An artist who shows small animated figures in galleries needs a transparent robot in the shape of a standing rabbit. It performs on a table, close to its viewers: it pricks up or lays back each ear, waves each arm, and bows. It need not walk or carry anything. The limbs should look like clear blocks with nothing running through them, while the works and wiring in the body are meant to be seen.

The figure plugs into the artist's existing controller box, which stands apart and holds the supply, main fuse and stop switch. A visitor may open that switch at any moment, and the figure should stay standing. Between shows, the artist must be able to replace any drive with hand tools, without breaking a bonded joint.

It is a premium piece in a small edition, so looks come before cost. Processes and suppliers are open.

| Target | Value |
|---|---|
| Volume | 5 a year |
| Height, in any pose | 280 mm at most |
| Width and depth at rest, without the lead | 100 by 100 mm at most |
| Mass, without the lead | 600 g at most |
| Swing of each ear | 80° or more |
| Swing of each arm | 100° or more |
| Bow | 12° or more |
| Any gesture, end to end | 1.5 s at most |
| Supply from the box | 5 V, 24 W |
| Box outlet | 2 rows of 5 contacts at 2 mm pitch, 3 A each; plug 11.9 by 5 mm; up to six position signals, 1 to 2 ms pulses at 50 Hz |
| Stability | stands free on a level table in every pose, and when power is cut |
| Environment | indoors, dry, short shows |

## Design

**What the gestures ask**

Ears and arms move singly, so they need four drives, and the bow needs at least one more. All these motions are swings about side-to-side axes. The hard cases are an ear lying fully back, the rise from a deep bow, and a power cut in mid-gesture. The 100 mm width decides how drives and limbs share the space.

**Drives in the body, limbs outside it**

Motors inside the limbs would put wires across every joint and spoil the clear blocks. I put all drives in the torso, back to back in pairs, and hang each limb directly on a motor shaft.

Common 9 g servos need about 54 mm for a pair. With two 1.7 mm pocket floors, two 0.5 mm gaps and two 25 mm limbs, that comes to 108 mm, which is too wide. Slim servos without lugs are 16.6 and 16.8 mm high. They fit a 38 mm torso, and the figure is 89 mm wide.

One motor could turn both hips through a cross shaft. It would face the whole bow load and both friction washers, about 0.19 N m, against a lasting torque of 0.1 N m in this class. Two hip servos share the load and use the sixth signal.

**Solid limbs and what they weigh**

Boxes of 2 mm sheet would have under a third of the section of solid bar, but would show double lines at every wall and a cemented seam along every edge. Solid cast acrylic looks like one block, so I accept its weight.

With its hub fittings, an ear is 63 g, an arm 52 g and a leg with its foot 92 g, nearly all of it acrylic at 1.19 g/cm³. That is 414 g for six limbs. The torso adds about 130 g, so the figure is rated at 545 g. Limbs of 30 mm bar would take the total to about 695 g, so 25 mm it is.

Each limb is two bars, butt-cemented. The ear's blade leans back 33° from its root at a mitre. Moulding makes no sense at five a year, so the bars are sawn, milled and polished.

**Torque at each axis**

- **Ear:** fully back, with the body leaning back too, its centre lies 30 mm behind the axis. 0.063 kg × 9.81 × 0.030 m = 0.0185 N m.
- **Arm:** level, 0.052 kg × 9.81 × 0.025 m = 0.013 N m.
- **Hip:** in the deepest bow, with ears and arms forward, about 0.36 kg lies some 35 mm ahead of the hips. That is 0.062 N m for each.

The light servo gives 0.038 N m lastingly and 0.1 at stall, the hip servo 0.1 and 0.28. Without load they turn at 470 and 360°/s, far faster than the gestures.

Steel shafts and the servos' own ball bearings carry the limbs. At a hip, half the weight above it, 1.8 N, acts 15 mm out from the case. On a section modulus of about 4 mm³ that is under 7 MPa in the shaft. A limb pressed sideways closes its 0.5 mm gap and lands on the side panel.

**Staying up without power**

A brake on each axis would add a coil and wires at every joint. Instead, a felt washer is squeezed from 3 to 2.5 mm between horn and side panel. At an assumed 0.18 MPa and friction of 0.3, a 12 mm washer holds about 0.019 N m against the 0.0185 an ear asks, which is too close to count on. A 14 mm one holds about 0.034 N m at each hip. That is less than the deepest bow asks, so gear drag and a hard stop must do the rest.

The motors work against this friction. An ear rising from fully back needs 0.0375 of its 0.038 N m, and a hip rising from the deepest bow 0.096 of its 0.1.

The hip stop is a 3 mm pin in the leg, running in an arc of the side panel at 11 mm radius. At stall the motor presses it with 0.28 / 0.011 = 25 N, to which the weight in the deepest bow can add 6 N.

The stops allow 15° forward but only 3° back, because the heels are flush with the back. At rest the centre of mass is about 14 mm ahead of the heels. Leaning 15° back would move it about 12 mm, and ears and arms laid back about 5 mm more, which would topple the figure.

**The hub**

A round 14 mm horn sits in a milled seat of the limb. Two 1.5 mm pins, 10 mm apart, carry the torque: 28 N each when a hip stalls. They are pressed into the horn and set in epoxy in the limb.

One M2 x 20 screw draws limb and horn onto the shaft through an acetal ring sunk in the outer face. The ring spreads the screw's force, which could otherwise craze the acrylic under the small head.

**A torso that opens**

A box cemented all round would trap the servos. I build a tray: the right panel, the strips and one tail side are cemented, while the left panel comes off with two screws. These go into spacers that also locate both panels, and their heads lie mostly behind the left ear and arm.

The side panels are 8 mm sheet. That leaves depth for servo pockets over a 1.7 mm floor, and for rebates 1.5 mm deep that hold the 2 mm strips square. The panels are laser-cut, then milled and polished; plain strips are only laser-cut. Cut sheet is annealed before cementing. Foam pads between paired servos, each stuck to the right one only, press both onto their pocket floors. The back cover hooks in below and takes one screw above.

**Wiring on view**

Ten tether wires carry six signals, two 5 V feeds and two grounds. Six stalled servos take 4 × 0.7 + 2 × 1 = 4.8 A, or 24 W, which two 3 A contacts each way can bear.

A junction board stands edge-on in panel grooves behind the servos. It gives each servo a keyed socket and a resettable fuse. The leads lie in the open tray, before the servos and behind the board, and none enters a limb. The tether leaves through the tail, where a tie straps it to a cemented anchor.

**Assembly and repair**

Cement the tray, then fit spacers, servo pairs, board and tether. Plug in the leads while back and left side are open. Close the left panel, guiding the left servos, which lie loose on their pads, into their pockets. Then close the cover, push on the finished limbs and drive their hub screws.

To change a servo, take off the cover, the three left limbs and the left panel, and for a right servo its own limb too. Once unplugged, a left servo lifts off the pad, and a right one follows after its partner, with the pad on its back; the new right servo gets a new pad. No bonded joint is broken. Adhesive on both faces would hold each pair together while the panel closes, but a single servo would have to be peeled off.

**Check against the brief**

- **Volume:** met; nothing needs a mould.
- **Cost:** not costed.
- **Height:** met, 254 of 280 mm with the ear tip at its highest.
- **Width and depth at rest:** met, 89 by 96.5 mm within 100 by 100.
- **Mass:** met, about 545 of 600 g.
- **Swings:** met, 90° for an ear (80° once shortened as below) against 80°, and 120° for an arm against 100°.
- **Bow:** met, 14° in use against 12°, 1° short of the stop.
- **Gesture time:** met by the controller's ramps, with 1.1 of 1.5 s for the arm's full swing.
- **Supply and outlet:** met, 24 W with all six servos stalled, ten wires and six signals.
- **Standing in every pose:** to be tested. I estimate at least 5 mm of margin at the heels and 22 mm at the toes. A slope of about 7° tips the figure backward at rest, and about 3° with ears, arms and body fully back, so the table must be level.
- **Standing after a power cut:** to be tested before release. With ears and arms fully forward, a bow cut short beyond about 4° outpulls the hip washers and drops to its stop. The 0.36 kg above the hips then sinks 5 mm, which frees 0.018 J. The washers take 2 × 0.034 × 0.19 = 0.013 J, and the bow's own speed adds under 0.001 J, so at most 0.006 J is left. Tipping over toes 22 mm ahead of the centre of mass takes 0.545 × 9.81 × 0.0021 = 0.011 J. Toes level with the snout would leave 7 mm, which 0.001 J overcomes, so the feet are 64 mm long and reach 16 mm beyond it. As the felt's friction is assumed, the controller bows with the ears at 45° or less until power cuts have been tested with ears and arms fully forward. Backward, the 5 mm at the heels is overcome by 0.0006 J, which the body's own speed may bring. So it must lean back only with the arms forward until cuts have been tested there too.
- **Environment:** met for a dry room, as nothing is sealed; the servos' heating over a whole show is to be tested.
- **Clear limbs:** open. No wire enters one, but a steel screw crosses each at its axis and shows; the artist must be asked whether that will do.
- **Drive replacement:** met with a screwdriver, and a crimping tool for the new servo's shortened lead; each servo lifts out singly, as the pad between a pair sticks to the right one only. A new hip servo is trimmed to its partner. The left servos lie loose on the pads and have to be guided into their pockets as the panel closes.

The thinnest margins are the ear's: 3% in holding and 1% in lasting torque. Felt friction must be measured on the first figure. An ear leaves it only 0.0185 to 0.0195 N m, too narrow for felt, so before release the swing must end 10° sooner at the back. That keeps 80° and lowers the load there to 0.016 N m. A hip has 4% in lasting torque; if its washer grips harder than assumed, it must be cut smaller and the power-cut sum redone. Pockets and horns must also be checked against the delivered servos, whose outputs may sit a few tenths of a millimetre off. The cover screw is the only one threaded into acrylic, so it needs a light hand.

design.py (build123d, millimetres) builds the pieces and their assembly, and ends with product, the parts list, where each made piece names the folder of its shop programs. Its other words: bodies: what moves as one, the first standing still; joins: how the copies of a body hold; joints: a tree, each at 0 in the pose drawn; holds_by: the pair that keeps a setting, or hand, or load; stops: copies that meet at the end of a range; cables: drawn only; order: each copy with the way it comes from, and how far; show: about six seconds of the product at work; in_place: wound, tied or threaded where it sits; yearly: how many are made in a year; spec: the ratings, loads, sizes and flows of such a product; drives: what moves each axis; tools: tool points with their payload.

FILE: design.py
"""A standing figure of clear acrylic whose ears, arms and hips are moved by six servos."""
import math

from build123d import *


# Axes: all run along y, on the line x = 0
EAR_Z, SHOULDER_Z, HIP_Z = 174.5, 150, 82
BAR = 25  # square section of the limbs, and depth of the torso
FRONT = 9
REAR = FRONT - BAR

# Limbs, of solid cast bar
HUB_END = 6  # a limb ends this far beyond its axis
EAR_LEAN, EAR_BEND, BLADE_L = 33, 18.5, 67  # lean of the blade, height of the bend over the axis, front edge of the blade
MITRE = BAR * math.tan(math.radians(EAR_LEAN / 2))
EAR_RELIEF = 3  # chamfer at the root's rear corner, which clears the arm when both lie fully back
ARM_DROP, PAW_L, PAW_H = 51, 12.5, 24
FOOT_L, FOOT_H = 64, 22  # the toes reach beyond the snout, against tipping when a bow is cut short
LEG_DROP = HIP_Z - FOOT_H

# Torso: a tray of cemented sheet, which the left side panel closes
WALL = 2
SIDE, BLOCK = 8, 4  # sheet of the side panels; of the tail's sides, the cover block and the tie anchor
INSIDE = 22
TORSO_W = INSIDE + 2 * SIDE
REBATE, SEAT_PLAY = 1.5, 0.1  # every strip stands in a rebate of both sides
STRIP_W = INSIDE + 2 * REBATE
LEDGE = WALL + SEAT_PLAY
CORNER_R, RELIEF_IN = 1.5, 0.9  # milled inside corners, and how far inside a square corner its relief is centred
TORSO_BOTTOM, TORSO_TOP = 69, 185
STUB = 23  # length and height of snout and tail
SNOUT_X, SNOUT_Z = FRONT + STUB, TORSO_TOP - STUB
TAIL_X, TAIL_Z = REAR - STUB, TORSO_BOTTOM + STUB
TAIL_MID = TAIL_Z - STUB / 2
TAB_L, TAB_H = 2, 11  # a tail side's tab in its side panel
TETHER_Z = 79.5
TETHER_SLOT = (7.4, 12.6, 1.5)  # high, wide and corner radius: the tether's plug passes it
PLAY = 0.4  # between laser-cut edges that slip together
TONGUE_L = 3  # the back cover's foot hooks in front of the tail's top
BLOCK_H = 9  # cover block
SPACER_SPOTS = [(-1.5, 105.5), (7.5, 170.5)]  # two spacers dowel the side panels to each other and take their screws
SPACER_D, SPACER_THREAD, SCREW_SUNK = 4, 6, 2
DOME_Z, DOME_D, DOME_H, DOME_R, DOME_RIM = 178, 14, 3.5, 12, 0.5
DOME_SEAT = 2

# Servos without lugs: length, width and height of the case, and from its near end to the output
SERVO_SIZE = (20, 7, 16.6, 4)  # KST X06N, at ears and shoulders
HIP_SERVO_SIZE = (23.5, 8, 16.8, 5)  # KST X08N Plus
SERVO_R = 1
SPLINE_D, SPLINE_ROOT, SPLINE_TEETH, SPLINE_TOP = 4, 3.6, 25, 3  # KST's 4 mm spline, tapped M2
SHAFT_SUNK, SHAFT_PLAY, SPLINE_THREAD = 5, 0.06, 4.5
CASE_SEAMS, SEAM = (-14, -6), 0.2
LEAD_Y = 4  # the lead leaves the case's near end this far from the middle of the torso
# Each pair stands back to back, and a foam pad between them presses both onto the floors of their pockets in the side panels.
# Pockets and horn are checked against the units as delivered, whose output may sit a few tenths otherwise
POCKET_FLOOR, POCKET_PLAY = 1.7, 0.06
SERVO_Y = TORSO_W / 2 - POCKET_FLOOR  # top of the cases
PAD_T, HIP_PAD_T, PAD_RIM = 2, 1.5, 0.5  # squeezed by a third

# Hubs. A limb hangs on its servo's steel shaft and ball bearings; pressed sideways, it lands on the side panel
LIMB_GAP = 0.5
LIMB_Y = TORSO_W / 2 + LIMB_GAP  # inner faces
HORN_D, HORN_T, HORN_BOSS, HORN_H, HORN_PITCH = 14, 1.5, 6, 5.5, 10  # round servo horn
SEAT_D, SEAT_DEPTH, BOSS_HOLE = HORN_D + 0.3, 3.5, HORN_BOSS + 0.5
HORN_Y = LIMB_Y + SEAT_DEPTH - HORN_H
PIN_D, PIN_L, PIN_TIGHT = 1.5, 6, 0.05  # ISO 2338 pins, pressed into the horn and set in epoxy in the limb
PIN_HOLE, PIN_DEPTH = 1.55, 5
WASHER_D, HIP_WASHER_D, WASHER_BORE, WASHER_T = 12, HORN_D, HORN_BOSS + 0.2, 3
HUB_HOLE = 3
RING_D = 9
RING_T, RING_SEAT, RING_PLAY = 9, 1.5, 0.2
LEAD_IN = 0.3

# Hip stops: an ISO 2338 pin in each leg runs in an arc in the side panel. The heels are flush with the back, so it leans back far less than it bows
HIP_BACK, HIP_BOW = -3, 15
PEG_D, PEG_L, PEG_HOLE, PEG_DEPTH = 3, 8, 3.1, 5
PEG_R, PEG_ANGLE, ARC_W, ARC_DEPTH = 11, 200, 4, 3
PEG_AT = Vector(PEG_R, 0).rotate(Axis.Z, PEG_ANGLE)
ARC_END = math.degrees((ARC_W - PEG_D) / 2 / PEG_R)  # the pin goes this far past the centre of a round end
ARC_FROM, ARC_TO = PEG_ANGLE + HIP_BACK + ARC_END, PEG_ANGLE + HIP_BOW - ARC_END

# ISO 7045 pan head screws: thread, and its pitch, clearance hole, counterbore, head diameter and head height
M2, PITCH, CLEAR, HEAD_BORE, HEAD_D, HEAD_H = 2, 0.4, 2.4, 4.3, 4, 1.6
HUB_SCREW_L, SHORT_SCREW_L = 20, 8

# Junction board, in grooves of the side panels, with its sockets just under the back cover; its own x points up, its y to the left
BOARD_PLAY = 0.2
BOARD_L, BOARD_W, BOARD_T, BOARD_R = 62, STRIP_W - 2 * BOARD_PLAY, 1.6, 0.5
BOARD_X, BOARD_Z = -6, 131  # its front face and its middle
GROOVE_W, GROOVE_L = BOARD_T + BOARD_PLAY, BOARD_L + 1.2  # with round ends
SOCKET, SOCKET_PITCH = (7.9, 4.8, 7.6), 2  # JST PH, 3 ways, side entry: wide, high and long
HEADER, HEADER_PITCH = (11.9, 5, 9.5), 2  # JST PHD, 2 x 5 ways, side entry
# Each row of sockets: the x of its mouths on the board, and the way that they face, with room for a fingertip before each
SOCKET_ROWS, TETHER_ROW, SOCKET_Y = {"ear": (30.5, 1), "shoulder": (-7, -1), "hip": (14, -1)}, (-30, -1), 6.3
SHROUD, PLUG_IN, PLUG_GRIP, KEY_W, DETENT = 0.5, 5, 2, 1, 0.3

# Wires
LEAD_D, WIRE_D = 1, 1.3
SLEEVE_X, SLEEVE_Z, SLEEVE_SLOPE, SLEEVE_L, SLEEVE_D, SLEEVE_WALL = -79, 50, 46, 29, 7, 0.8
TIE_T, TIE_W, TIE_HEAD = 1, 2.5, 4  # straps the tether to its anchor, against pull, push and twist
GUARD_L, GUARD_OUT = 8, 2  # clear chafe guard under the tie and through the tail's end
ANCHOR_L, ANCHOR_W, NOTCH = 7, 19, 3
TETHER_END, TETHER_BOW = -195, 22  # the plug for the controller lies here, beyond a slack bow on the table

SIDES = {"right": -1, "left": 1}
# Each axis: its height, whether its servos' cases point up or down, and their size
AXES = {"ear": (EAR_Z, -1, SERVO_SIZE), "shoulder": (SHOULDER_Z, -1, SERVO_SIZE), "hip": (HIP_Z, 1, HIP_SERVO_SIZE)}
HUBS = [(side, axis) for axis in AXES for side in SIDES]
LIGHT_HUBS, HIP_HUBS = HUBS[:4], HUBS[4:]
# Each pair of servos: the height of the cases' middle, their width and their length
CASES = {axis: (z + way * (length / 2 - end), width, length) for axis, (z, way, (length, width, _, end)) in AXES.items()}
# The face of a side panel that stands inside its rebates, and the inside corner of that face, under the snout
PANEL_ISLAND = [(REAR, TORSO_BOTTOM + LEDGE), (FRONT - LEDGE, TORSO_BOTTOM + LEDGE), (FRONT - LEDGE, SNOUT_Z + LEDGE), (SNOUT_X - LEDGE, SNOUT_Z + LEDGE),
                (SNOUT_X - LEDGE, TORSO_TOP - LEDGE), (REAR, TORSO_TOP - LEDGE)]
THROAT_RELIEF = (FRONT - LEDGE + RELIEF_IN, SNOUT_Z + LEDGE - RELIEF_IN)
BLOCK_SEAT = (REAR + WALL + BLOCK + SEAT_PLAY, TORSO_TOP - WALL - BLOCK_H - CORNER_R)  # its lower front corner
TAIL_ISLAND = [(STUB + TAB_L, LEDGE - STUB / 2), (LEDGE, LEDGE - STUB / 2), (LEDGE, STUB / 2 - LEDGE), (STUB + TAB_L, STUB / 2 - LEDGE)]
FROM_END = (Align.MIN, Align.CENTER)
ON_FLOOR = (Align.CENTER, Align.CENTER, Align.MIN)


# Torso

def side_panel(left=False):
    """x forward, y up; the right panel's inner face is z = 0. Rebates, pockets, seats, groove and notch are cut from the inner face, the hip stop's arc and the screws' counterbores from the outer face."""
    with BuildPart() as panel:
        with BuildSketch() as outline:
            Polygon((REAR, TORSO_BOTTOM), (FRONT, TORSO_BOTTOM), (FRONT, SNOUT_Z), (SNOUT_X, SNOUT_Z), (SNOUT_X, TORSO_TOP),
                    (REAR + WALL, TORSO_TOP), (REAR + WALL, TAIL_Z), (REAR, TAIL_Z), align=None)  # the back cover lies on the stepped rear edge
        extrude(amount=SIDE)
        with BuildSketch():  # rebates for the strips
            add(outline.sketch)
            Polygon(*PANEL_ISLAND, align=None, mode=Mode.SUBTRACT)
        extrude(amount=REBATE, mode=Mode.SUBTRACT)
        with BuildSketch():  # servo pockets
            for z, width, length in CASES.values():
                with Locations((0, z)):
                    Rectangle(width + POCKET_PLAY, length + POCKET_PLAY)
        extrude(amount=SIDE - POCKET_FLOOR, mode=Mode.SUBTRACT)
        with BuildSketch():  # seats of the spacers
            with Locations(*SPACER_SPOTS):
                Circle((SPACER_D + SEAT_PLAY) / 2)
        extrude(amount=REBATE, mode=Mode.SUBTRACT)
        chamfer([edge for edge in panel.faces().sort_by(Axis.Z)[0].edges() if edge.center().X > REAR + WALL + SEAT_PLAY], LEAD_IN)
        with BuildSketch():  # reliefs in the pockets' corners
            for z, width, length in CASES.values():
                with Locations((0, z)), GridLocations(width - 2 * RELIEF_IN, length - 2 * RELIEF_IN, 2, 2):
                    Circle(CORNER_R)
        extrude(amount=SIDE - POCKET_FLOOR, mode=Mode.SUBTRACT)
        with BuildSketch():  # relief under the snout, seat of the cover block, and groove for the board
            with Locations(THROAT_RELIEF):
                Circle(CORNER_R)
            with Locations(BLOCK_SEAT):
                RectangleRounded(2 * BLOCK, 2 * BLOCK_H, CORNER_R, align=(Align.MAX, Align.MIN))
            with Locations((BOARD_X - BOARD_T / 2, BOARD_Z)):
                SlotOverall(GROOVE_L, GROOVE_W, rotation=90)
        extrude(amount=REBATE, mode=Mode.SUBTRACT)
        with BuildSketch():  # notch for the tail side's tab
            with Locations((REAR, TAIL_MID)):
                RectangleRounded(2 * (TAB_L + SEAT_PLAY), TAB_H + 2 * SEAT_PLAY, CORNER_R)
        extrude(amount=BLOCK, mode=Mode.SUBTRACT)
        with BuildSketch(Plane.XY.offset(SIDE)):  # arc of the hip stop
            with BuildLine(mode=Mode.PRIVATE):
                arc = CenterArc((0, HIP_Z), PEG_R, ARC_FROM, ARC_TO - ARC_FROM)
            SlotArc(arc, ARC_W)
        extrude(amount=-ARC_DEPTH, mode=Mode.SUBTRACT)
        with Locations(*[(0, z, SIDE) for z, *_ in AXES.values()]):
            Hole(BOSS_HOLE / 2)
        chamfer([edge for wire in panel.faces().sort_by(Axis.Z)[-1].inner_wires() for edge in wire.edges()], LEAD_IN)
        with Locations(*[(x, z, SIDE) for x, z in SPACER_SPOTS]):
            CounterBoreHole(CLEAR / 2, HEAD_BORE / 2, SCREW_SUNK)
        if left:
            mirror(about=Plane.XY.offset(SIDE / 2), mode=Mode.REPLACE)
    return panel.part


def make_side_panel():
    return side_panel()


def make_left_side_panel():
    return side_panel(left=True)


def make_tail_side():
    with BuildPart() as side:
        with BuildSketch() as outline:
            Rectangle(STUB, STUB, align=FROM_END)
            with Locations((STUB, 0)):  # tab
                RectangleRounded(2 * TAB_L, TAB_H, CORNER_R)
        extrude(amount=BLOCK)
        with BuildSketch():  # rebates for the tail's floor, end and top
            add(outline.sketch)
            Polygon(*reversed(TAIL_ISLAND), align=None, mode=Mode.SUBTRACT)
        extrude(amount=REBATE, mode=Mode.SUBTRACT)
        chamfer([edge for edge in side.faces().sort_by(Axis.Z)[0].edges() if edge.center().X < STUB - SEAT_PLAY], LEAD_IN)
    return side.part


def strip(length, width=STRIP_W, thickness=WALL):
    """A plain piece of sheet, from x = 0 on."""
    with BuildPart() as plain:
        with BuildSketch():
            Rectangle(length, width, align=FROM_END)
        extrude(amount=thickness)
    return plain.part


def make_top_strip():
    return strip(SNOUT_X - REAR - WALL)


def make_snout_end():
    return strip(STUB - WALL)


def make_snout_floor():
    return strip(STUB)


def make_front_strip():
    return strip(SNOUT_Z - TORSO_BOTTOM - WALL)


def make_floor_strip():
    return strip(FRONT - TAIL_X)


def make_tail_end():
    with BuildPart() as end:
        add(strip(STUB - WALL))
        with BuildSketch():
            with Locations((TETHER_Z - TORSO_BOTTOM - WALL, 0)):
                RectangleRounded(*TETHER_SLOT)
                Rectangle(SLEEVE_D / 2 + BLOCK, SLEEVE_D + 2 * SEAT_PLAY, align=FROM_END)  # mortise for the tie anchor
        extrude(amount=WALL, mode=Mode.SUBTRACT)
    return end.part


def make_tie_anchor():
    # Its tenon goes through the tail's end, and the tie passes its two notches
    with BuildPart() as anchor:
        with BuildSketch():
            Rectangle(WALL, SLEEVE_D, align=FROM_END)
            with Locations((WALL, 0)):
                Rectangle(ANCHOR_L, ANCHOR_W, align=FROM_END)
                with GridLocations(0, SLEEVE_D + NOTCH, 1, 2):
                    Rectangle(NOTCH, NOTCH, align=FROM_END, mode=Mode.SUBTRACT)
        extrude(amount=BLOCK)
    return anchor.part


def make_tail_top():
    return strip(STUB - WALL - PLAY)


def make_back_cover():
    with BuildPart() as cover:
        with BuildSketch():
            with Locations((PLAY, 0)):
                Rectangle(TORSO_TOP - TAIL_Z - PLAY, TORSO_W, align=FROM_END)
            with Locations((-TONGUE_L, 0)):  # tongue
                Rectangle(TONGUE_L + PLAY, INSIDE - 2 * PLAY, align=FROM_END)
        extrude(amount=WALL)
        chamfer(cover.edges().filter_by(Axis.Z).group_by(Axis.X)[0], 2 * LEAD_IN)
        with Locations((DOME_Z - TAIL_Z, 0, WALL)):
            Hole(CLEAR / 2)
    return cover.part


def make_cover_block():
    # Tapped M2 for the cover screw
    with BuildPart() as block:
        add(strip(BLOCK_H, thickness=BLOCK))
        with Locations((DOME_Z - (TORSO_TOP - WALL - BLOCK_H), 0, BLOCK)):
            Hole(M2 / 2)
    return block.part


def pad(size, thickness):
    """Foam, adhesive only toward the right servo, as it is before the side panel squeezes it."""
    with BuildPart() as foam:
        with BuildSketch():
            RectangleRounded(size[0] - 2 * PAD_RIM, size[1] - 2 * PAD_RIM, SERVO_R)
        extrude(amount=thickness)
    return foam.part


def make_servo_pad():
    return pad(SERVO_SIZE, PAD_T)


def make_hip_pad():
    return pad(HIP_SERVO_SIZE, HIP_PAD_T)


def make_cover_dome():
    with BuildPart() as dome:
        with BuildSketch(Plane.XZ):
            with BuildLine():
                Polyline((HEAD_BORE / 2, DOME_H), (HEAD_BORE / 2, DOME_SEAT), (CLEAR / 2, DOME_SEAT), (CLEAR / 2, 0), (DOME_D / 2, 0), (DOME_D / 2, DOME_RIM))
                RadiusArc((DOME_D / 2, DOME_RIM), (HEAD_BORE / 2, DOME_H), -DOME_R)
            make_face()
        revolve(axis=Axis.Z)
    return dome.part


def make_junction_board():
    # It stands edge-on behind the servos; its pins are clipped to 1 mm, and stay 1 mm or more from any metal
    with BuildPart() as board:
        with BuildSketch():
            RectangleRounded(BOARD_L, BOARD_W, BOARD_R)
        extrude(amount=BOARD_T)
    return board.part


# Limbs: x forward, y up, z along the axis; a right limb's inner face is z = 0

EAR_ROOT = [(REAR + EAR_RELIEF, -HUB_END), (FRONT, -HUB_END), (FRONT, EAR_BEND), (REAR, EAR_BEND - MITRE), (REAR, EAR_RELIEF - HUB_END)]
ARM = [(REAR, -ARM_DROP), (FRONT, -ARM_DROP), (FRONT, HUB_END), (REAR, HUB_END)]
LEG = [(REAR, -LEG_DROP), (FRONT, -LEG_DROP), (FRONT, HUB_END), (REAR, HUB_END)]
BLADE = [(-BAR, MITRE), (0, 0), (0, BLADE_L), (-BAR, BLADE_L)]
PAW = [(0, 0), (PAW_L, 0), (PAW_L, PAW_H), (0, PAW_H)]
FOOT = [(0, 0), (FOOT_L, 0), (FOOT_L, FOOT_H), (0, FOOT_H)]


def bar(outline):
    """A length of the square bar, seen from the side."""
    with BuildPart() as length:
        with BuildSketch():
            Polygon(*outline, align=None)
        extrude(amount=BAR)
    return length.part


def limb(outline, end, left=False, peg=False):
    """A bar with its hub. The horn's seat is open toward the bar's near end: upward if end is 1, downward if it is -1."""
    with BuildPart() as link:
        add(bar(outline))
        with BuildSketch():  # horn seat
            SlotCenterPoint((0, end * HUB_END), (0, 0), SEAT_D)
        extrude(amount=SEAT_DEPTH, mode=Mode.SUBTRACT)
        mouth = link.faces().sort_by(Axis.Z)[0].edges()
        chamfer([edge for edge in mouth if edge.distance_to((0, 0, 0)) < SEAT_D / 2 + LEAD_IN], LEAD_IN)
        with Locations((0, 0, SEAT_DEPTH)), GridLocations(HORN_PITCH, 0, 2, 1):  # for the horn's pins
            Cylinder(PIN_HOLE / 2, PIN_DEPTH, align=ON_FLOOR, mode=Mode.SUBTRACT)
        if peg:
            with Locations(PEG_AT):  # for the hip stop's pin
                Cylinder(PEG_HOLE / 2, PEG_DEPTH, align=ON_FLOOR, mode=Mode.SUBTRACT)
            chamfer(link.faces().sort_by(Axis.Z)[0].inner_wires()[0].edges(), LEAD_IN)
        with Locations((0, 0, BAR)):
            CounterBoreHole(HUB_HOLE / 2, RING_D / 2, RING_T)
        chamfer(link.faces().sort_by(Axis.Z)[-1].edges().filter_by(GeomType.CIRCLE), LEAD_IN)
        if left:
            mirror(about=Plane.XY.offset(BAR / 2), mode=Mode.REPLACE)
    return link.part


def make_right_ear_root():
    return limb(EAR_ROOT, -1)


def make_left_ear_root():
    return limb(EAR_ROOT, -1, left=True)


def make_ear_blade():
    return bar(BLADE)


def make_right_arm():
    return limb(ARM, 1)


def make_left_arm():
    return limb(ARM, 1, left=True)


def make_paw():
    return bar(PAW)


def make_right_leg():
    return limb(LEG, 1, peg=True)


def make_left_leg():
    return limb(LEG, 1, left=True, peg=True)


def make_foot():
    return bar(FOOT)


def make_hub_ring():
    with BuildPart() as ring:
        Cylinder((RING_D - RING_PLAY) / 2, RING_T, align=ON_FLOOR)
        chamfer(ring.edges().filter_by(GeomType.CIRCLE), LEAD_IN)
        with Locations((0, 0, RING_T)):
            CounterBoreHole(CLEAR / 2, HEAD_BORE / 2, RING_T - RING_SEAT)
    return ring.part


def washer(diameter):
    """Hard wool felt, adhesive toward the horn, as it is before the hub screw squeezes it."""
    with BuildPart() as felt:
        with BuildSketch():
            Circle(diameter / 2)
            Circle(WASHER_BORE / 2, mode=Mode.SUBTRACT)
        extrude(amount=WASHER_T)
    return felt.part


def make_friction_washer():
    return washer(WASHER_D)


def make_hip_friction_washer():
    return washer(HIP_WASHER_D)


# Bought parts

def spline():
    """The section of the servo's serrated shaft."""
    with BuildSketch() as section:
        Polygon(*[Vector((SPLINE_ROOT if k % 2 else SPLINE_D) / 2, 0).rotate(Axis.Z, k * 180 / SPLINE_TEETH) for k in range(2 * SPLINE_TEETH)], align=None)
    return section.sketch


def servo_case(size):
    """z = 0 is its top, and x runs from the output along the case."""
    length, width, height, end = size
    with BuildPart() as case:
        with BuildSketch():
            with Locations((length / 2 - end, 0)):
                RectangleRounded(length, width, SERVO_R)
        extrude(amount=-height)
        with BuildSketch(*[Plane.XY.offset(z) for z in CASE_SEAMS]):
            with Locations((length / 2 - end, 0)):
                RectangleRounded(length + SEAM, width + SEAM, SERVO_R)
                RectangleRounded(length - 2 * SEAM, width - 2 * SEAM, SERVO_R - SEAM, mode=Mode.SUBTRACT)
        extrude(amount=SEAM, mode=Mode.SUBTRACT)
        Hole((SPLINE_D + SHAFT_PLAY) / 2, SHAFT_SUNK)
    return case.part


def make_servo_case():
    return servo_case(SERVO_SIZE)


def make_hip_servo_case():
    return servo_case(HIP_SERVO_SIZE)


def make_servo_output():
    with BuildPart() as output:
        with Locations((0, 0, -SHAFT_SUNK)):
            Cylinder(SPLINE_D / 2, SHAFT_SUNK, align=ON_FLOOR)
        extrude(spline(), amount=SPLINE_TOP)
        with Locations((0, 0, SPLINE_TOP)):
            Hole(M2 / 2, SPLINE_THREAD)
    return output.part


def make_hip_servo_output():
    return make_servo_output()


def make_horn():
    with BuildPart() as horn:
        Cylinder(HORN_BOSS / 2, HORN_H, align=ON_FLOOR)
        with BuildSketch(Plane.XY.offset(HORN_H - HORN_T)):
            Circle(HORN_D / 2)
            with GridLocations(HORN_PITCH, 0, 2, 1):
                Circle((PIN_D - PIN_TIGHT) / 2, mode=Mode.SUBTRACT)
        extrude(amount=HORN_T)
        extrude(spline(), amount=SERVO_Y + SPLINE_TOP - HORN_Y, mode=Mode.SUBTRACT)
        with Locations((0, 0, HORN_H)):
            Hole(CLEAR / 2)
    return horn.part


def dowel_pin(d, length):
    """ISO 2338."""
    with BuildPart() as pin:
        Cylinder(d / 2, length, align=ON_FLOOR)
        chamfer(pin.edges().filter_by(GeomType.CIRCLE), d / 10)
    return pin.part


def make_horn_pin():
    return dowel_pin(PIN_D, PIN_L)


def make_stop_pin():
    return dowel_pin(PEG_D, PEG_L)


def make_spacer():
    with BuildPart() as spacer:
        Cylinder(SPACER_D / 2, STRIP_W, align=ON_FLOOR)
        chamfer(spacer.edges().filter_by(GeomType.CIRCLE), LEAD_IN)
        with Locations((0, 0, 0), (0, 0, STRIP_W - SPACER_THREAD)):
            Cylinder(M2 / 2, SPACER_THREAD, align=ON_FLOOR, mode=Mode.SUBTRACT)
    return spacer.part


def pan_screw(length):
    """ISO 7045, M2."""
    with BuildPart() as screw:
        Cylinder(HEAD_D / 2, HEAD_H, align=ON_FLOOR)
        fillet(screw.edges().sort_by(Axis.Z)[-1], HEAD_H / 2)
        with BuildSketch(Plane.XY.offset(HEAD_H)):
            Rectangle(M2, M2 / 4)
            Rectangle(M2 / 4, M2)
        extrude(amount=-0.6 * HEAD_H, mode=Mode.SUBTRACT)
        with BuildSketch():
            Circle(M2 / 2)
        extrude(amount=-length)
    return screw.part


def make_panel_screw():
    return pan_screw(SHORT_SCREW_L)


def make_hub_screw():
    return pan_screw(HUB_SCREW_L)


def make_cover_screw():
    return pan_screw(SHORT_SCREW_L)


def plug(size):
    """A crimp housing as it sits in its shroud, whose mouth is z = 0: with the rib that keys it, the detent that locks it, and a grip outside."""
    wide, high, _ = size
    with BuildPart() as housing:
        with BuildSketch():
            Rectangle(wide - 2 * SHROUD, high - 2 * SHROUD)
            with Locations((0, (high - SHROUD) / 2)):
                Rectangle(KEY_W, SHROUD)
        extrude(amount=-PLUG_IN)
        with BuildSketch(Plane.YZ):
            with Locations((SHROUD - high / 2, 2 * DETENT - PLUG_IN)):
                Polygon((0, -2 * DETENT), (0, DETENT), (-DETENT, 0), align=None)
        extrude(amount=KEY_W, both=True)
        with BuildSketch():
            Rectangle(wide, high)
        extrude(amount=PLUG_GRIP)
    return housing.part


def socket(size):
    """The shrouded header for that plug."""
    with BuildPart() as header:
        Box(*size, align=(Align.CENTER, Align.CENTER, Align.MAX))
        add(plug(size), mode=Mode.SUBTRACT)
    return header.part


def make_servo_socket():
    return socket(SOCKET)


def make_servo_plug():
    return plug(SOCKET)


def make_tether_socket():
    return socket(HEADER)


def make_tether_plug():
    return plug(HEADER)


def make_cable_tie():
    # Round the chafe guard, and through the anchor's notches toward x
    with BuildPart() as tie:
        with BuildSketch():
            Circle(SLEEVE_D / 2 + TIE_T)
            Rectangle(SLEEVE_D / 2 + BLOCK + TIE_T, SLEEVE_D + 2 * TIE_T, align=FROM_END)
            with Locations((0, SLEEVE_D / 2)):
                Rectangle(TIE_HEAD, TIE_HEAD, align=(Align.CENTER, Align.MIN))
            Circle(SLEEVE_D / 2, mode=Mode.SUBTRACT)
            Rectangle(SLEEVE_D / 2 + BLOCK, SLEEVE_D, align=FROM_END, mode=Mode.SUBTRACT)
        extrude(amount=TIE_W)
    return tie.part


def heat_shrink(length):
    with BuildPart() as tube:
        with BuildSketch():
            Circle(SLEEVE_D / 2)
            Circle(SLEEVE_D / 2 - SLEEVE_WALL, mode=Mode.SUBTRACT)
        extrude(amount=length)
    return tube.part


def make_sleeve():
    return heat_shrink(SLEEVE_L)


def make_chafe_guard():
    return heat_shrink(GUARD_L)


# Places

def upright(x, z):
    """A strip that rises from z, with its front face at x."""
    return Pos(x, 0, z) * Rot(0, -90, 0)


def sideways(x, y, z):
    """A panel or limb whose left face lies at y."""
    return Pos(x, y, z) * Rot(90, 0, 0)


def limb_at(side, x, z):
    return sideways(x, -LIMB_Y if side == "right" else LIMB_Y + BAR, z)


def hub_at(side, axis, y, way=(1, 0, 0)):
    """On an axis, y from the middle, with z pointing outward."""
    return Plane(origin=(0, SIDES[side] * y, AXES[axis][0]), x_dir=way, z_dir=(0, SIDES[side], 0)).location


def socket_at(row, y, size):
    """Lying on the board, with z pointing out of its mouth."""
    mouth, way = row
    return upright(BOARD_X - BOARD_T, BOARD_Z) * Plane(origin=(mouth, y, size[1] / 2), x_dir=(0, way, 0), z_dir=(way, 0, 0)).location


SERVO_PLACES = {(side, axis): hub_at(side, axis, SERVO_Y, (0, 0, AXES[axis][1])) for side, axis in HUBS}
SOCKET_PLACES = [socket_at(SOCKET_ROWS[axis], SIDES[side] * SOCKET_Y, SOCKET) for side, axis in HUBS]
HEADER_AT = socket_at(TETHER_ROW, 0, HEADER)
WASHER_Y = LIMB_Y + SEAT_DEPTH - HORN_T - WASHER_T
SLEEVE_AT = Pos(SLEEVE_X, 0, SLEEVE_Z) * Rot(0, -90 - SLEEVE_SLOPE, 0)


# Wiring

UP, DOWN, FORE, AFT, OUTWARD = (0, 0, 1), (0, 0, -1), (1, 0, 0), (-1, 0, 0), (0, 1, 0)
LEAD_BEND = 3 * LEAD_D
FRONT_LANE, BACK_LANE = 5.5, BOARD_X - BOARD_T - SOCKET[1] / 2  # x of the runs in front of the servos and behind the board
INNER_LANE, OUTER_LANE, MIDDLE_LANE = 7.3, 9.3, 1.2  # y of the runs beside the tether's socket, and between the shoulders' sockets
TETHER_LANE = BOARD_X - BOARD_T - HEADER[1] / 2


def heading(degrees):
    """A direction as seen from the right side: 0 is forward, 90 up."""
    return Vector(1, 0, 0).rotate(Axis.Y, -degrees)


def waypoint(body, at, way):
    return [body, [round(v, 2) for v in at], [round(v, 3) for v in Vector(way).normalized()]]


def lead_way(side, axis):
    """From the servo to its plug: x, y from the middle, z, direction, and the way in which its three wires lie side by side.
    All leads are laid into the open tray; none passes between two servos or through a hole."""
    (z, way, size), (mouth, facing) = AXES[axis], SOCKET_ROWS[axis]
    start, plug_z = z - way * size[3], BOARD_Z + mouth + facing * PLUG_GRIP
    header_z, shoulder_z = BOARD_Z + TETHER_ROW[0], BOARD_Z + SOCKET_ROWS["shoulder"][0]
    under_hip, band = TORSO_BOTTOM + WALL + 1.5, 1.5 if side == "right" else 4.5
    beside_header = lambda y: [(BACK_LANE, y, at, UP, FORE) for at in (header_z - 10, header_z + HEADER[2])]
    run = {
        "ear": [(-3.5, LEAD_Y, start + 3.5, AFT, OUTWARD), (-7, LEAD_Y, start, DOWN, OUTWARD), (-7.5, LEAD_Y + 0.5, 173, (-0.2, 0.2, -1), OUTWARD)],
        "shoulder": [(LEAD_BEND, LEAD_Y, start + LEAD_BEND, FORE, OUTWARD), (2 * LEAD_BEND, LEAD_Y, start, DOWN, OUTWARD),
                     (FRONT_LANE - 0.2, 7, 144, DOWN, FORE), (FRONT_LANE - 0.2, 8, 134, DOWN, FORE), (band, OUTER_LANE, 123, DOWN, FORE), (band + 0.5, OUTER_LANE, 113, DOWN, FORE),
                     (FRONT_LANE, OUTER_LANE, 101, DOWN, OUTWARD), (FRONT_LANE, OUTER_LANE, 78, DOWN, OUTWARD), (0, OUTER_LANE, under_hip, AFT, OUTWARD),
                     (BACK_LANE, OUTER_LANE, 81, UP, OUTWARD), *beside_header(OUTER_LANE)],
        "hip": [(-4, LEAD_Y + 1, start - 4, AFT, OUTWARD), (BACK_LANE, 6, 80, UP, OUTWARD), *beside_header(INNER_LANE),
                *((BACK_LANE, MIDDLE_LANE, at, UP, FORE) for at in (shoulder_z - PLUG_GRIP, shoulder_z + SOCKET[2]))],
    }[axis]
    return [(0, LEAD_Y, start, (0, 0, -way), OUTWARD), *run, *((BACK_LANE, SOCKET_Y, plug_z + facing * before, (0, 0, -facing), OUTWARD) for before in (0.5, 0))]


def servo_lead(side, axis):
    """Ground, 5 V and pulse, 28 AWG, shortened and crimped into a keyed plug that is marked like its socket."""
    out, way = SIDES[side], lead_way(side, axis)
    pitches = [LEAD_D] * (len(way) - 2) + [SOCKET_PITCH] * 2
    colours = ("#a8381e", "#f0401c", "#ffd23c" if side == "right" else "#ff8c28")
    mirrored = lambda v: Vector(v[0], out * v[1], v[2])
    return [{"d": LEAD_D, "finish": f"{colour} plastic", "through": [
        waypoint("torso", mirrored((x, y, z)) + mirrored(beside) * k * out * SOCKET_ROWS[axis][1] * pitch, mirrored(along)) for (x, y, z, along, beside), pitch in zip(way, pitches)]}
        for k, colour in zip((-1, 0, 1), colours)]


# Each tether wire, 24 AWG: its net; its row and column in the plugs; its seat in the round bundle at the tie and in the sleeve;
# and its place in the fan between them, in wires upward and to the left. Seats 0 to 7 go round from the top, 8 and 9 are the core.
TETHER = {
    "#ffd23c": ("RIGHT_SHOULDER", 1, -2, 7, 6, (-2, -0.5)),
    "#8a3418": ("GND", 1, -1, 8, 4, (-4, -1.5)),
    "#ff8c28": ("+5V", 1, 0, 0, 5, (-3, 0)),
    "#202020": ("GND", 1, 1, 2, 3, (-5, 4.5)),
    "#8050a8": ("LEFT_SHOULDER", 1, 2, 3, 2, (1, 3.5)),
    "#f4f4f0": ("RIGHT_HIP", -1, -2, 6, 0, (3.5, -4.5)),
    "#a0a0a8": ("RIGHT_EAR", -1, -1, 5, 8, (2, -3)),
    "#e03028": ("+5V", -1, 0, 1, 1, (5, 1)),
    "#2880c0": ("LEFT_EAR", -1, 1, 9, 9, (0, 3)),
    "#3a9a58": ("LEFT_HIP", -1, 2, 4, 7, (-1, -4.5)),
}
SEATS = [*((1.5 * WIRE_D, 45 * k) for k in range(8)), (WIRE_D / 2, 0), (WIRE_D / 2, 180)]


def tether_wire(colour):
    _, row, column, at_tie, in_sleeve, (fan_up, fan_y) = TETHER[colour]

    def bundled(body, x, z, way, seat, twist=0, y=0):
        radius, turn = SEATS[seat][0], math.radians(SEATS[seat][1] + twist)
        return waypoint(body, Vector(x, y + radius * math.sin(turn), z) + heading(way - 90) * radius * math.cos(turn), heading(way))

    def flat(body, x, z, way, pitch):
        return waypoint(body, Vector(x, column * pitch, z) + heading(way - 90) * row * pitch / 2, heading(way))

    def fanned(x, z, way):
        return waypoint("right leg", Vector(x, fan_y * WIRE_D, z) + heading(way - 90) * fan_up * WIRE_D, heading(way))

    sleeve_end = Vector(SLEEVE_X, 0, SLEEVE_Z) + heading(180 + SLEEVE_SLOPE) * SLEEVE_L
    guard_x = TAIL_X - GUARD_OUT
    return {"d": WIRE_D, "finish": f"{colour} plastic", "through": [
        flat("torso", TETHER_LANE, BOARD_Z + TETHER_ROW[0] - PLUG_GRIP, 270, HEADER_PITCH), flat("torso", TETHER_LANE, 88, 270, WIRE_D),
        flat("torso", TETHER_LANE, 79.5, 270, WIRE_D), flat("torso", -16.5, 73, 178, WIRE_D),
        bundled("torso", guard_x + GUARD_L, TETHER_Z, 180, at_tie), bundled("torso", guard_x - 1, TETHER_Z, 180, at_tie),
        fanned(-64.5, 67.5, 220),
        bundled("right leg", SLEEVE_X, SLEEVE_Z, 180 + SLEEVE_SLOPE, in_sleeve, 30), bundled("right leg", sleeve_end.X, sleeve_end.Z, 180 + SLEEVE_SLOPE, in_sleeve, -30),
        bundled("right leg", -119, 17.5, 202, in_sleeve, -80), bundled("right leg", -155, 3, 183, in_sleeve, -90, TETHER_BOW),
        flat("right leg", TETHER_END, HEADER[1] / 2, 180, HEADER_PITCH)]}


# Names, joints and order of assembly

def copies(name, count):
    return [f"{name}-{n}" for n in range(1, count + 1)]


def limb_bars(side, axis):
    """The bar that carries the hub, and the piece that is cemented to it."""
    first, second = {"ear": ("ear root", "Ear blade"), "shoulder": ("arm", "Paw"), "hip": ("leg", "Foot")}[axis]
    return [f"{side.capitalize()} {first}-1", f"{second}-{list(SIDES).index(side) + 1}"]


def servo_copies(hub):
    """Case and output."""
    name, n = ("Hip servo", HIP_HUBS.index(hub) + 1) if hub in HIP_HUBS else ("Servo", LIGHT_HUBS.index(hub) + 1)
    return [f"{name} case-{n}", f"{name} output-{n}"]


def limb_name(side, axis):
    return f"{side} {dict(ear='ear', shoulder='arm', hip='leg')[axis]}"


def washer_copy(hub):
    return f"Hip friction washer-{HIP_HUBS.index(hub) + 1}" if hub in HIP_HUBS else f"Friction washer-{LIGHT_HUBS.index(hub) + 1}"


def pin_copies(hub):
    """The horn's two pins, then at a hip the stop pin."""
    n = HUBS.index(hub) + 1
    return [f"Horn pin-{2 * n - 1}", f"Horn pin-{2 * n}", *([f"Stop pin-{HIP_HUBS.index(hub) + 1}"] if hub in HIP_HUBS else [])]


def limb_copies(hub):
    n = HUBS.index(hub) + 1
    return [*limb_bars(*hub), servo_copies(hub)[1], f"Horn-{n}", *pin_copies(hub), washer_copy(hub), f"Hub ring-{n}", f"Hub screw-{n}"]


def limb_joins(hub):
    horn, first = f"Horn-{HUBS.index(hub) + 1}", limb_bars(*hub)[0]
    return [[*limb_bars(*hub), "glue"], *([pin, horn, "press"] for pin in pin_copies(hub)[:2]), *([pin, first, "glue"] for pin in pin_copies(hub)), [washer_copy(hub), horn, "glue"]]


def hub_steps(hub):
    """The two bars are cemented lying on a flat plate: their flush faces stand against a fence, and an end stop keeps them from sliding."""
    n, out, (first, second), pins = HUBS.index(hub) + 1, SIDES[hub[0]], limb_bars(*hub), pin_copies(hub)
    outside, inside = [0, out, 0], [0, -out, 0]
    return [{"group": f"horn {n}", "steps": [
                {"put": [f"Horn-{n}"]},
                {"put": pins[:2], "from": outside, "travel": 10},
                {"put": [washer_copy(hub)], "from": inside, "travel": 10}]},
            {"group": limb_name(*hub), "steps": [
                {"put": [first]},
                {"put": [second], "from": {"ear": [0, 0, 1], "shoulder": [1, 0, 0], "hip": [0, 0, -1]}[hub[1]], "travel": 20},
                {"put": [f"@horn {n}"], "from": inside, "travel": 15},
                *({"put": [pin], "from": inside, "travel": 10} for pin in pins[2:])]},
            {"put": [f"@{limb_name(*hub)}"], "from": outside, "travel": 30},
            {"put": [f"Hub ring-{n}"], "from": outside, "travel": 10},
            {"put": [f"Hub screw-{n}"], "from": outside, "travel": 30}]


def servo_steps(axis):
    """The tray lies on its right side: one servo goes into the right panel's pocket, the pad is stuck on its back, and the other servo is laid on the pad."""
    return [{"put": servo_copies(("right", axis)), "from": LEFT, "travel": 40},
            {"put": [PADS[axis]], "from": LEFT, "travel": 40},
            {"put": servo_copies(("left", axis)), "from": LEFT, "travel": 40}]


def joint(side, axis):
    """Forward is positive. The figure stands on its right leg, so the right hip carries the torso."""
    on, moves, way = "torso", limb_name(side, axis), 1 if axis == "ear" else -1
    if axis == "hip" and side == "right":
        on, moves, way = moves, on, -way
    return {"name": f"{side} {axis}", "type": "hinge", "on": on, "moves": moves, "at": [0, SIDES[side] * SERVO_Y, AXES[axis][0]], "axis": [0, way, 0], "range": RANGES[axis]}


def both(**angles):
    return {f"{side} {axis}": angle for axis, angle in angles.items() for side in SIDES}

# Between the hip stops the centre of mass stays over the soles in every pose: 5 mm inside the heels and 22 inside the toes at the worst. The table must be level.
# The controller keeps to these rules:
# - Both hips are trimmed, feet flat on the table, to within 0.2 degrees of each other, and kept 1 degree off the stops. A shuffle takes them 3 degrees each way at most.
# - Every move is eased, and takes 0.8 s at least, and as long for each 15 degrees of the hips or 90 of an ear or arm. The servos are set to start softly.
# - It parks upright, ears upright and arms down, before it switches off. If the stop switch opens first, the felt washers and the hip stops hold it up.
# - It bows with the ears at 45 degrees or less, until power cuts have been tested with ears and arms both fully forward.
RANGES = {"ear": [EAR_LEAN - 60, EAR_LEAN + 30], "shoulder": [-30, 90], "hip": [HIP_BACK, HIP_BOW]}
SERVO = "micro servo KST X06N, 20x7x16.6, aluminium case, steel gears and shaft, ball bearings, 5 V 0.7 A, stall torque 0.115 N m"
HIP_SERVO = "micro servo KST X08N Plus, 23.5x8x16.8, aluminium case, steel gears and shaft, ball bearings, 5 V 1 A, stall torque 0.31 N m"
# A third of the stall torque; the stall torque on what tether and fuse leave of the 5 V; the speed without load, which the controller's ramps keep well under
LIGHT_DRIVE = {"rated": 0.038, "peak": 0.1, "speed": 470}  # an ear asks most when it rises from fully back against its washer: 0.038 N m
HIP_DRIVE = {"rated": 0.1, "peak": 0.28, "speed": 360}
SPLINE_TAP = [{"male": False, "d": M2, "pitch": PITCH, "from": [0, 0, SPLINE_TOP], "to": [0, 0, SPLINE_TOP - SPLINE_THREAD]}]
SPACER_TAPS = [{"male": False, "d": M2, "pitch": PITCH, "from": [0, 0, end], "to": [0, 0, abs(end - SPACER_THREAD)]} for end in (0, STRIP_W)]
STRIPS = ["Floor strip-1", "Front strip-1", "Snout floor-1", "Snout end-1", "Top strip-1", "Cover block-1"]
PANELS = {"right": "Side panel-1", "left": "Left side panel-1"}
PADS = {"ear": "Servo pad-1", "shoulder": "Servo pad-2", "hip": "Hip pad-1"}
ACRYLIC = ["Side panel", "Left side panel", "Tail side", "Top strip", "Snout end", "Snout floor", "Front strip", "Floor strip", "Tail end", "Tail top", "Tie anchor", "Back cover", "Cover block",
           "Right ear root", "Left ear root", "Ear blade", "Right arm", "Left arm", "Paw", "Right leg", "Left leg", "Foot"]
SOCKETS = [*copies("Servo socket", 6), "Tether socket-1"]
PLUGS = [*copies("Servo plug", 6), "Tether plug-1"]
PLUG_WAYS = [*(SOCKET_ROWS[axis][1] for _, axis in HUBS), TETHER_ROW[1]]
LEFT, RIGHT = (0, 1, 0), (0, -1, 0)

if __name__ == "__main__":
    tail_side, spacer, panel_screw = make_tail_side(), make_spacer(), make_panel_screw()
    ear_blade, paw, foot, hub_ring, hub_screw = make_ear_blade(), make_paw(), make_foot(), make_hub_ring(), make_hub_screw()
    light_case, light_output, servo_pad = make_servo_case(), make_servo_output(), make_servo_pad()
    hip_case, hip_output = make_hip_servo_case(), make_hip_servo_output()
    horn, horn_pin, stop_pin = make_horn(), make_horn_pin(), make_stop_pin()
    friction_washer, hip_friction_washer = make_friction_washer(), make_hip_friction_washer()
    servo_socket, servo_plug, tether_plug = make_servo_socket(), make_servo_plug(), make_tether_plug()
    assembly = Compound(children=[
        sideways(0, -INSIDE / 2, 0) * make_side_panel(),  # Side panel-1
        sideways(0, TORSO_W / 2, 0) * make_left_side_panel(),  # Left side panel-1
        *[Pos(TAIL_X, out * INSIDE / 2, TAIL_MID) * Rot(-90 * out, 0, 0) * tail_side for out in SIDES.values()],  # Tail side
        Pos(REAR + WALL, 0, TORSO_TOP - WALL) * make_top_strip(),  # Top strip-1
        upright(SNOUT_X, SNOUT_Z) * make_snout_end(),  # Snout end-1
        Pos(FRONT - WALL, 0, SNOUT_Z) * make_snout_floor(),  # Snout floor-1
        upright(FRONT, TORSO_BOTTOM + WALL) * make_front_strip(),  # Front strip-1
        Pos(TAIL_X, 0, TORSO_BOTTOM) * make_floor_strip(),  # Floor strip-1
        upright(TAIL_X + WALL, TORSO_BOTTOM + WALL) * make_tail_end(),  # Tail end-1
        Pos(TAIL_X + WALL, 0, TAIL_Z - WALL) * make_tail_top(),  # Tail top-1
        Pos(TAIL_X, 0, TETHER_Z + SLEEVE_D / 2) * make_tie_anchor(),  # Tie anchor-1
        upright(REAR + WALL, TAIL_Z) * make_back_cover(),  # Back cover-1
        upright(REAR + WALL + BLOCK, TORSO_TOP - WALL - BLOCK_H) * make_cover_block(),  # Cover block-1
        upright(REAR, DOME_Z) * make_cover_dome(),  # Cover dome-1
        upright(REAR - DOME_SEAT, DOME_Z) * make_cover_screw(),  # Cover screw-1
        *[sideways(x, STRIP_W / 2, z) * spacer for x, z in SPACER_SPOTS],  # Spacer
        *[Pos(x, out * (TORSO_W / 2 - SCREW_SUNK), z) * Rot(-90 * out, 0, 0) * panel_screw for out in SIDES.values() for x, z in SPACER_SPOTS],  # Panel screw
        upright(BOARD_X, BOARD_Z) * make_junction_board(),  # Junction board-1
        *[place * servo_socket for place in SOCKET_PLACES],  # Servo socket
        *[place * servo_plug for place in SOCKET_PLACES],  # Servo plug
        HEADER_AT * make_tether_socket(),  # Tether socket-1
        HEADER_AT * tether_plug,  # Tether plug-1
        Plane(origin=(TETHER_END - PLUG_GRIP, 0, HEADER[1] / 2), x_dir=LEFT, z_dir=FORE).location * tether_plug,  # Tether plug-2
        upright(TAIL_X + WALL + TIE_W, TETHER_Z) * make_cable_tie(),  # Cable tie-1
        upright(TAIL_X - GUARD_OUT + GUARD_L, TETHER_Z) * make_chafe_guard(),  # Chafe guard-1
        SLEEVE_AT * make_sleeve(),  # Sleeve-1
        *[SERVO_PLACES[hub] * light_case for hub in LIGHT_HUBS],  # Servo case
        *[SERVO_PLACES[hub] * hip_case for hub in HIP_HUBS],  # Hip servo case
        *[sideways(0, PAD_T / 2, CASES[axis][0]) * Rot(0, 0, 90) * servo_pad for axis in ("ear", "shoulder")],  # Servo pad
        sideways(0, HIP_PAD_T / 2, CASES["hip"][0]) * Rot(0, 0, 90) * make_hip_pad(),  # Hip pad-1
        *[hub_at(*hub, SERVO_Y) * light_output for hub in LIGHT_HUBS],  # Servo output
        *[hub_at(*hub, SERVO_Y) * hip_output for hub in HIP_HUBS],  # Hip servo output
        *[hub_at(*hub, HORN_Y) * horn for hub in HUBS],  # Horn
        *[hub_at(*hub, HORN_Y + HORN_H - HORN_T) * Pos(k * HORN_PITCH / 2, 0) * horn_pin for hub in HUBS for k in (-1, 1)],  # Horn pin
        *[hub_at(*hub, WASHER_Y) * friction_washer for hub in LIGHT_HUBS],  # Friction washer
        *[hub_at(*hub, WASHER_Y) * hip_friction_washer for hub in HIP_HUBS],  # Hip friction washer
        *[Pos(PEG_AT.X, 0, PEG_AT.Y) * hub_at(*hub, LIMB_Y + PEG_DEPTH - PEG_L) * stop_pin for hub in HIP_HUBS],  # Stop pin
        *[hub_at(*hub, LIMB_Y + BAR - RING_T) * hub_ring for hub in HUBS],  # Hub ring
        *[hub_at(*hub, LIMB_Y + BAR - RING_T + RING_SEAT) * hub_screw for hub in HUBS],  # Hub screw
        limb_at("right", 0, EAR_Z) * make_right_ear_root(),  # Right ear root-1
        limb_at("left", 0, EAR_Z) * make_left_ear_root(),  # Left ear root-1
        *[limb_at(side, FRONT, EAR_Z + EAR_BEND) * Rot(0, 0, EAR_LEAN) * ear_blade for side in SIDES],  # Ear blade
        limb_at("right", 0, SHOULDER_Z) * make_right_arm(),  # Right arm-1
        limb_at("left", 0, SHOULDER_Z) * make_left_arm(),  # Left arm-1
        *[limb_at(side, FRONT, SHOULDER_Z - ARM_DROP) * paw for side in SIDES],  # Paw
        limb_at("right", 0, HIP_Z) * make_right_leg(),  # Right leg-1
        limb_at("left", 0, HIP_Z) * make_left_leg(),  # Left leg-1
        *[limb_at(side, REAR, 0) * foot for side in SIDES],  # Foot
    ])

product = {
    "name": "A clear acrylic rabbit robot",
    "yearly": 5,
    "pieces": {
        **{name: {"folder": name.lower().replace(" ", "_"), "material": "acrylic", "finish": "clear"} for name in ACRYLIC},
        "Hub ring": {"folder": "hub_ring", "material": "acetal (POM)", "finish": "white plastic"},
        "Cover dome": {"folder": "cover_dome", "material": "acetal (POM)", "finish": "white plastic"},
        "Friction washer": {"folder": "friction_washer", "material": "felt", "finish": "white felt"},
        "Hip friction washer": {"folder": "hip_friction_washer", "material": "felt", "finish": "white felt"},
        "Servo pad": {"folder": "servo_pad", "material": "foam", "finish": "light grey foam"},
        "Hip pad": {"folder": "hip_pad", "material": "foam", "finish": "light grey foam"},
        "Junction board": {"folder": "junction_board", "material": "FR4", "finish": "green plastic"},
        "Servo case": {"bought": SERVO, "material": "aluminium 6061-T6", "finish": "aluminium", "grams": 5.5},
        "Servo output": {"bought": SERVO, "material": "stainless steel 303", "finish": "stainless steel", "grams": 0.5, "threads": SPLINE_TAP},
        "Hip servo case": {"bought": HIP_SERVO, "material": "aluminium 6061-T6", "finish": "aluminium", "grams": 8.5},
        "Hip servo output": {"bought": HIP_SERVO, "material": "stainless steel 303", "finish": "stainless steel", "grams": 0.5, "threads": SPLINE_TAP},
        "Horn": {"bought": "round servo horn 14 mm, for a 4 mm spline of 25 teeth", "material": "PA6", "finish": "light grey plastic", "grams": 0.3},
        "Horn pin": {"bought": f"ISO2338 {PIN_D}x{PIN_L}"},
        "Stop pin": {"bought": f"ISO2338 {PEG_D}x{PEG_L}"},
        "Spacer": {"bought": f"round spacer {SPACER_D} x {STRIP_W}, tapped M2 at both ends", "material": "aluminium 6061-T6", "finish": "aluminium", "grams": 0.8, "threads": SPACER_TAPS},
        # Screws are tightened to 0.06 N m and carry no torque of a joint; no threadlocker is used, since it crazes acrylic
        "Panel screw": {"bought": f"ISO7045 M{M2}x{SHORT_SCREW_L}"},
        "Hub screw": {"bought": f"ISO7045 M{M2}x{HUB_SCREW_L}"},
        "Cover screw": {"bought": f"ISO7045 M{M2}x{SHORT_SCREW_L}"},
        "Servo socket": {"bought": "socket JST S3B-PH-K-S, 3 ways, 2 A", "material": "PA6", "finish": "white plastic", "grams": 0.2},
        "Servo plug": {"bought": "plug JST PHR-3, 3 ways, 2 A", "material": "PA6", "finish": "white plastic", "grams": 0.1},
        "Tether socket": {"bought": "socket JST S10B-PHDSS, 10 ways, 3 A", "material": "PA6", "finish": "white plastic", "grams": 0.5},
        "Tether plug": {"bought": "plug JST PHDR-10VS, 10 ways, 3 A", "material": "PA6", "finish": "white plastic", "grams": 0.5},
        "Cable tie": {"bought": "nylon cable tie 2.5 mm, the tether's strain relief clamp", "material": "PA6", "finish": "white plastic", "grams": 0.2},
        "Chafe guard": {"bought": "clear heat-shrink cable sleeve 7 mm, the tether's grommet", "material": "PVC", "finish": "clear", "grams": 0.2},
        "Sleeve": {"bought": "clear heat-shrink cable sleeve 7 mm", "material": "PVC", "finish": "clear", "grams": 0.6},
    },
    # Both feet stand loose on the table, and the hips turn together. Here the right leg is the fixed body, and takes the tether's sleeve and far plug too
    "bodies": {
        "right leg": limb_copies(("right", "hip")),
        "torso": [*PANELS.values(), *copies("Tail side", 2), *STRIPS, "Tail end-1", "Tail top-1", "Tie anchor-1", "Back cover-1", "Cover dome-1", "Cover screw-1", *copies("Spacer", 2), *copies("Panel screw", 4),
                  "Junction board-1", *SOCKETS, *PLUGS, "Chafe guard-1", "Cable tie-1", *(servo_copies(hub)[0] for hub in HUBS), *PADS.values()],
        **{limb_name(*hub): limb_copies(hub) for hub in HUBS if hub != ("right", "hip")},
    },
    "joins": [
        *[[name, "Side panel-1", "glue"] for name in STRIPS],
        *[[name, "Tail side-1", "glue"] for name in ("Floor strip-1", "Tail end-1", "Tail top-1")],
        *[[f"Tail side-{n}", panel, "glue"] for n, panel in enumerate(PANELS.values(), 1)],
        *[[a, b, "glue"] for a, b in zip(STRIPS, STRIPS[1:])],
        *[[name, "Tail end-1", "glue"] for name in ("Floor strip-1", "Tail top-1", "Tie anchor-1")],
        *[[PADS[axis], servo_copies(("right", axis))[0], "glue"] for axis in AXES],
        *[join for hub in HUBS for join in limb_joins(hub)],
        *[[name, "Junction board-1", "solder"] for name in SOCKETS],
        *[["Cable tie-1", name, "clamp"] for name in ("Chafe guard-1", "Tie anchor-1")],
        *[[a, b, "snap"] for a, b in zip(PLUGS, SOCKETS)],
    ],
    "joints": [{**joint(*hub), "holds_by": [washer_copy(hub), PANELS[hub[0]]]} for hub in reversed(HUBS)],
    "stops": [{"joint": " ".join(hub), "at": angle, "between": [pin_copies(hub)[2], PANELS[hub[0]]]} for hub in HIP_HUBS for angle in RANGES["hip"]],
    "drives": [{"joint": " ".join(hub), "by": servo_copies(hub), **(HIP_DRIVE if hub in HIP_HUBS else LIGHT_DRIVE)} for hub in HUBS],
    "tools": [{"on": f"Paw-{n}", "at": [FRONT + PAW_L, out * (LIMB_Y + BAR / 2), SHOULDER_Z - ARM_DROP + PAW_H / 2], "payload_kg": 0} for n, out in enumerate(SIDES.values(), 1)],
    # One rail: 5 V, 5 A, from the controller's box, through its 5 A fuse and its latching stop switch, which cuts all six drives.
    # The box is a unit of its own; Tether plug-2 goes into it. Six stalled servos take 4.8 A, on two 24 AWG wires and two 3 A contacts each way; 0.25 m of tether leaves them 4.8 V.
    # The tether's other six wires bring the pulses (1 to 2 ms, 50 Hz) to J7 on the junction board, which adds the capacitors and the protection diode.
    # J1, J2: right and left ear; J3, J4: shoulders; J5, J6: hips. Each gives one servo ground, 5 V and its pulse, on 2 A contacts.
    # Each 5 V branch has a resettable fuse, F1 to F6, that bears the lasting current and trips on a stall or a short: 0.25 A against 0.7 at stall, at a hip 0.35 A against 1.
    # Driver and potentiometer are inside each servo. There is no brake, fan or other sensor, and no wire enters a limb.
    "cables": [*(wire for hub in HUBS for wire in servo_lead(*hub)), *map(tether_wire, TETHER)],
    "order": [
        # The tray is cemented lying on its right side; the left panel, laid on dry, keeps the strips square while they cure
        {"put": ["Side panel-1"]},
        *[{"put": [name], "from": LEFT, "travel": 30} for name in ("Tail side-1", *STRIPS, "Tail end-1", "Tail top-1")],
        {"put": ["Tie anchor-1"], "path": [[WALL + 1, 0, 0], [0, 30, 0]]},
        {"put": copies("Spacer", 2), "from": LEFT, "travel": 30},
        {"put": copies("Panel screw", 4)[:2], "from": RIGHT, "travel": 10},
        # Each pair's leads are laid into their lanes as it goes in, and the board follows
        *[step for axis in AXES for step in servo_steps(axis)],
        {"group": "board", "steps": [{"put": ["Junction board-1"]}, {"put": SOCKETS, "from": AFT, "travel": 10}]},
        {"put": ["@board"], "from": LEFT, "travel": 30},
        # The tether comes made up, with plugs, sleeve and guard. Its inner plug goes in through the tail's end, and the tie is pulled tight
        # through the tail's open side. Its parts are listed one by one
        {"put": ["Tether plug-2"], "from": AFT, "travel": 20},
        {"put": ["Sleeve-1"], "from": AFT, "travel": 30},
        {"put": ["Chafe guard-1"], "from": AFT, "travel": 15},
        {"put": ["Cable tie-1"], "in_place": "tied"},
        # The plugs slide in along the board, while back and left side are both open
        *[{"put": [name], "path": [[0, 0, way * (PLUG_IN + 1)], [-25, 0, 0]]} for name, way in zip(PLUGS, PLUG_WAYS)],
        # The left servos lie loose on their pads, and are guided into their pockets as the panel closes
        {"group": "left side", "steps": [{"put": ["Left side panel-1"]}, {"put": ["Tail side-2"], "from": RIGHT, "travel": 10}]},
        {"put": ["@left side"], "from": LEFT, "travel": 20},
        {"put": copies("Panel screw", 4)[2:], "from": LEFT, "travel": 10},
        {"put": ["Back cover-1"], "path": [[0, 0, TONGUE_L + 1], [-30, 0, 0]]},
        {"put": ["Cover dome-1"], "from": AFT, "travel": 10},
        {"put": ["Cover screw-1"], "from": AFT, "travel": 15},
        *[step for hub in HUBS for step in hub_steps(hub)],
    ],
    "show": [
        {"move": both(ear=EAR_LEAN), "seconds": 0.8},
        {"move": {"right shoulder": 90, "left shoulder": -30, "right ear": -25, "left ear": 60}, "seconds": 1.1},
        {"move": {"right shoulder": -30, "left shoulder": 90, "right ear": 60, "left ear": -25}, "seconds": 1.1},
        {"move": both(ear=45, shoulder=30, hip=HIP_BOW - 1), "seconds": 1.2},
        {"move": both(ear=EAR_LEAN, shoulder=90, hip=HIP_BACK + 1), "seconds": 1.2},
        {"move": both(ear=0, shoulder=0, hip=0), "seconds": 0.9},
    ],
    "spec": {"grams": 545, "volts": 5, "watts": 24},
}
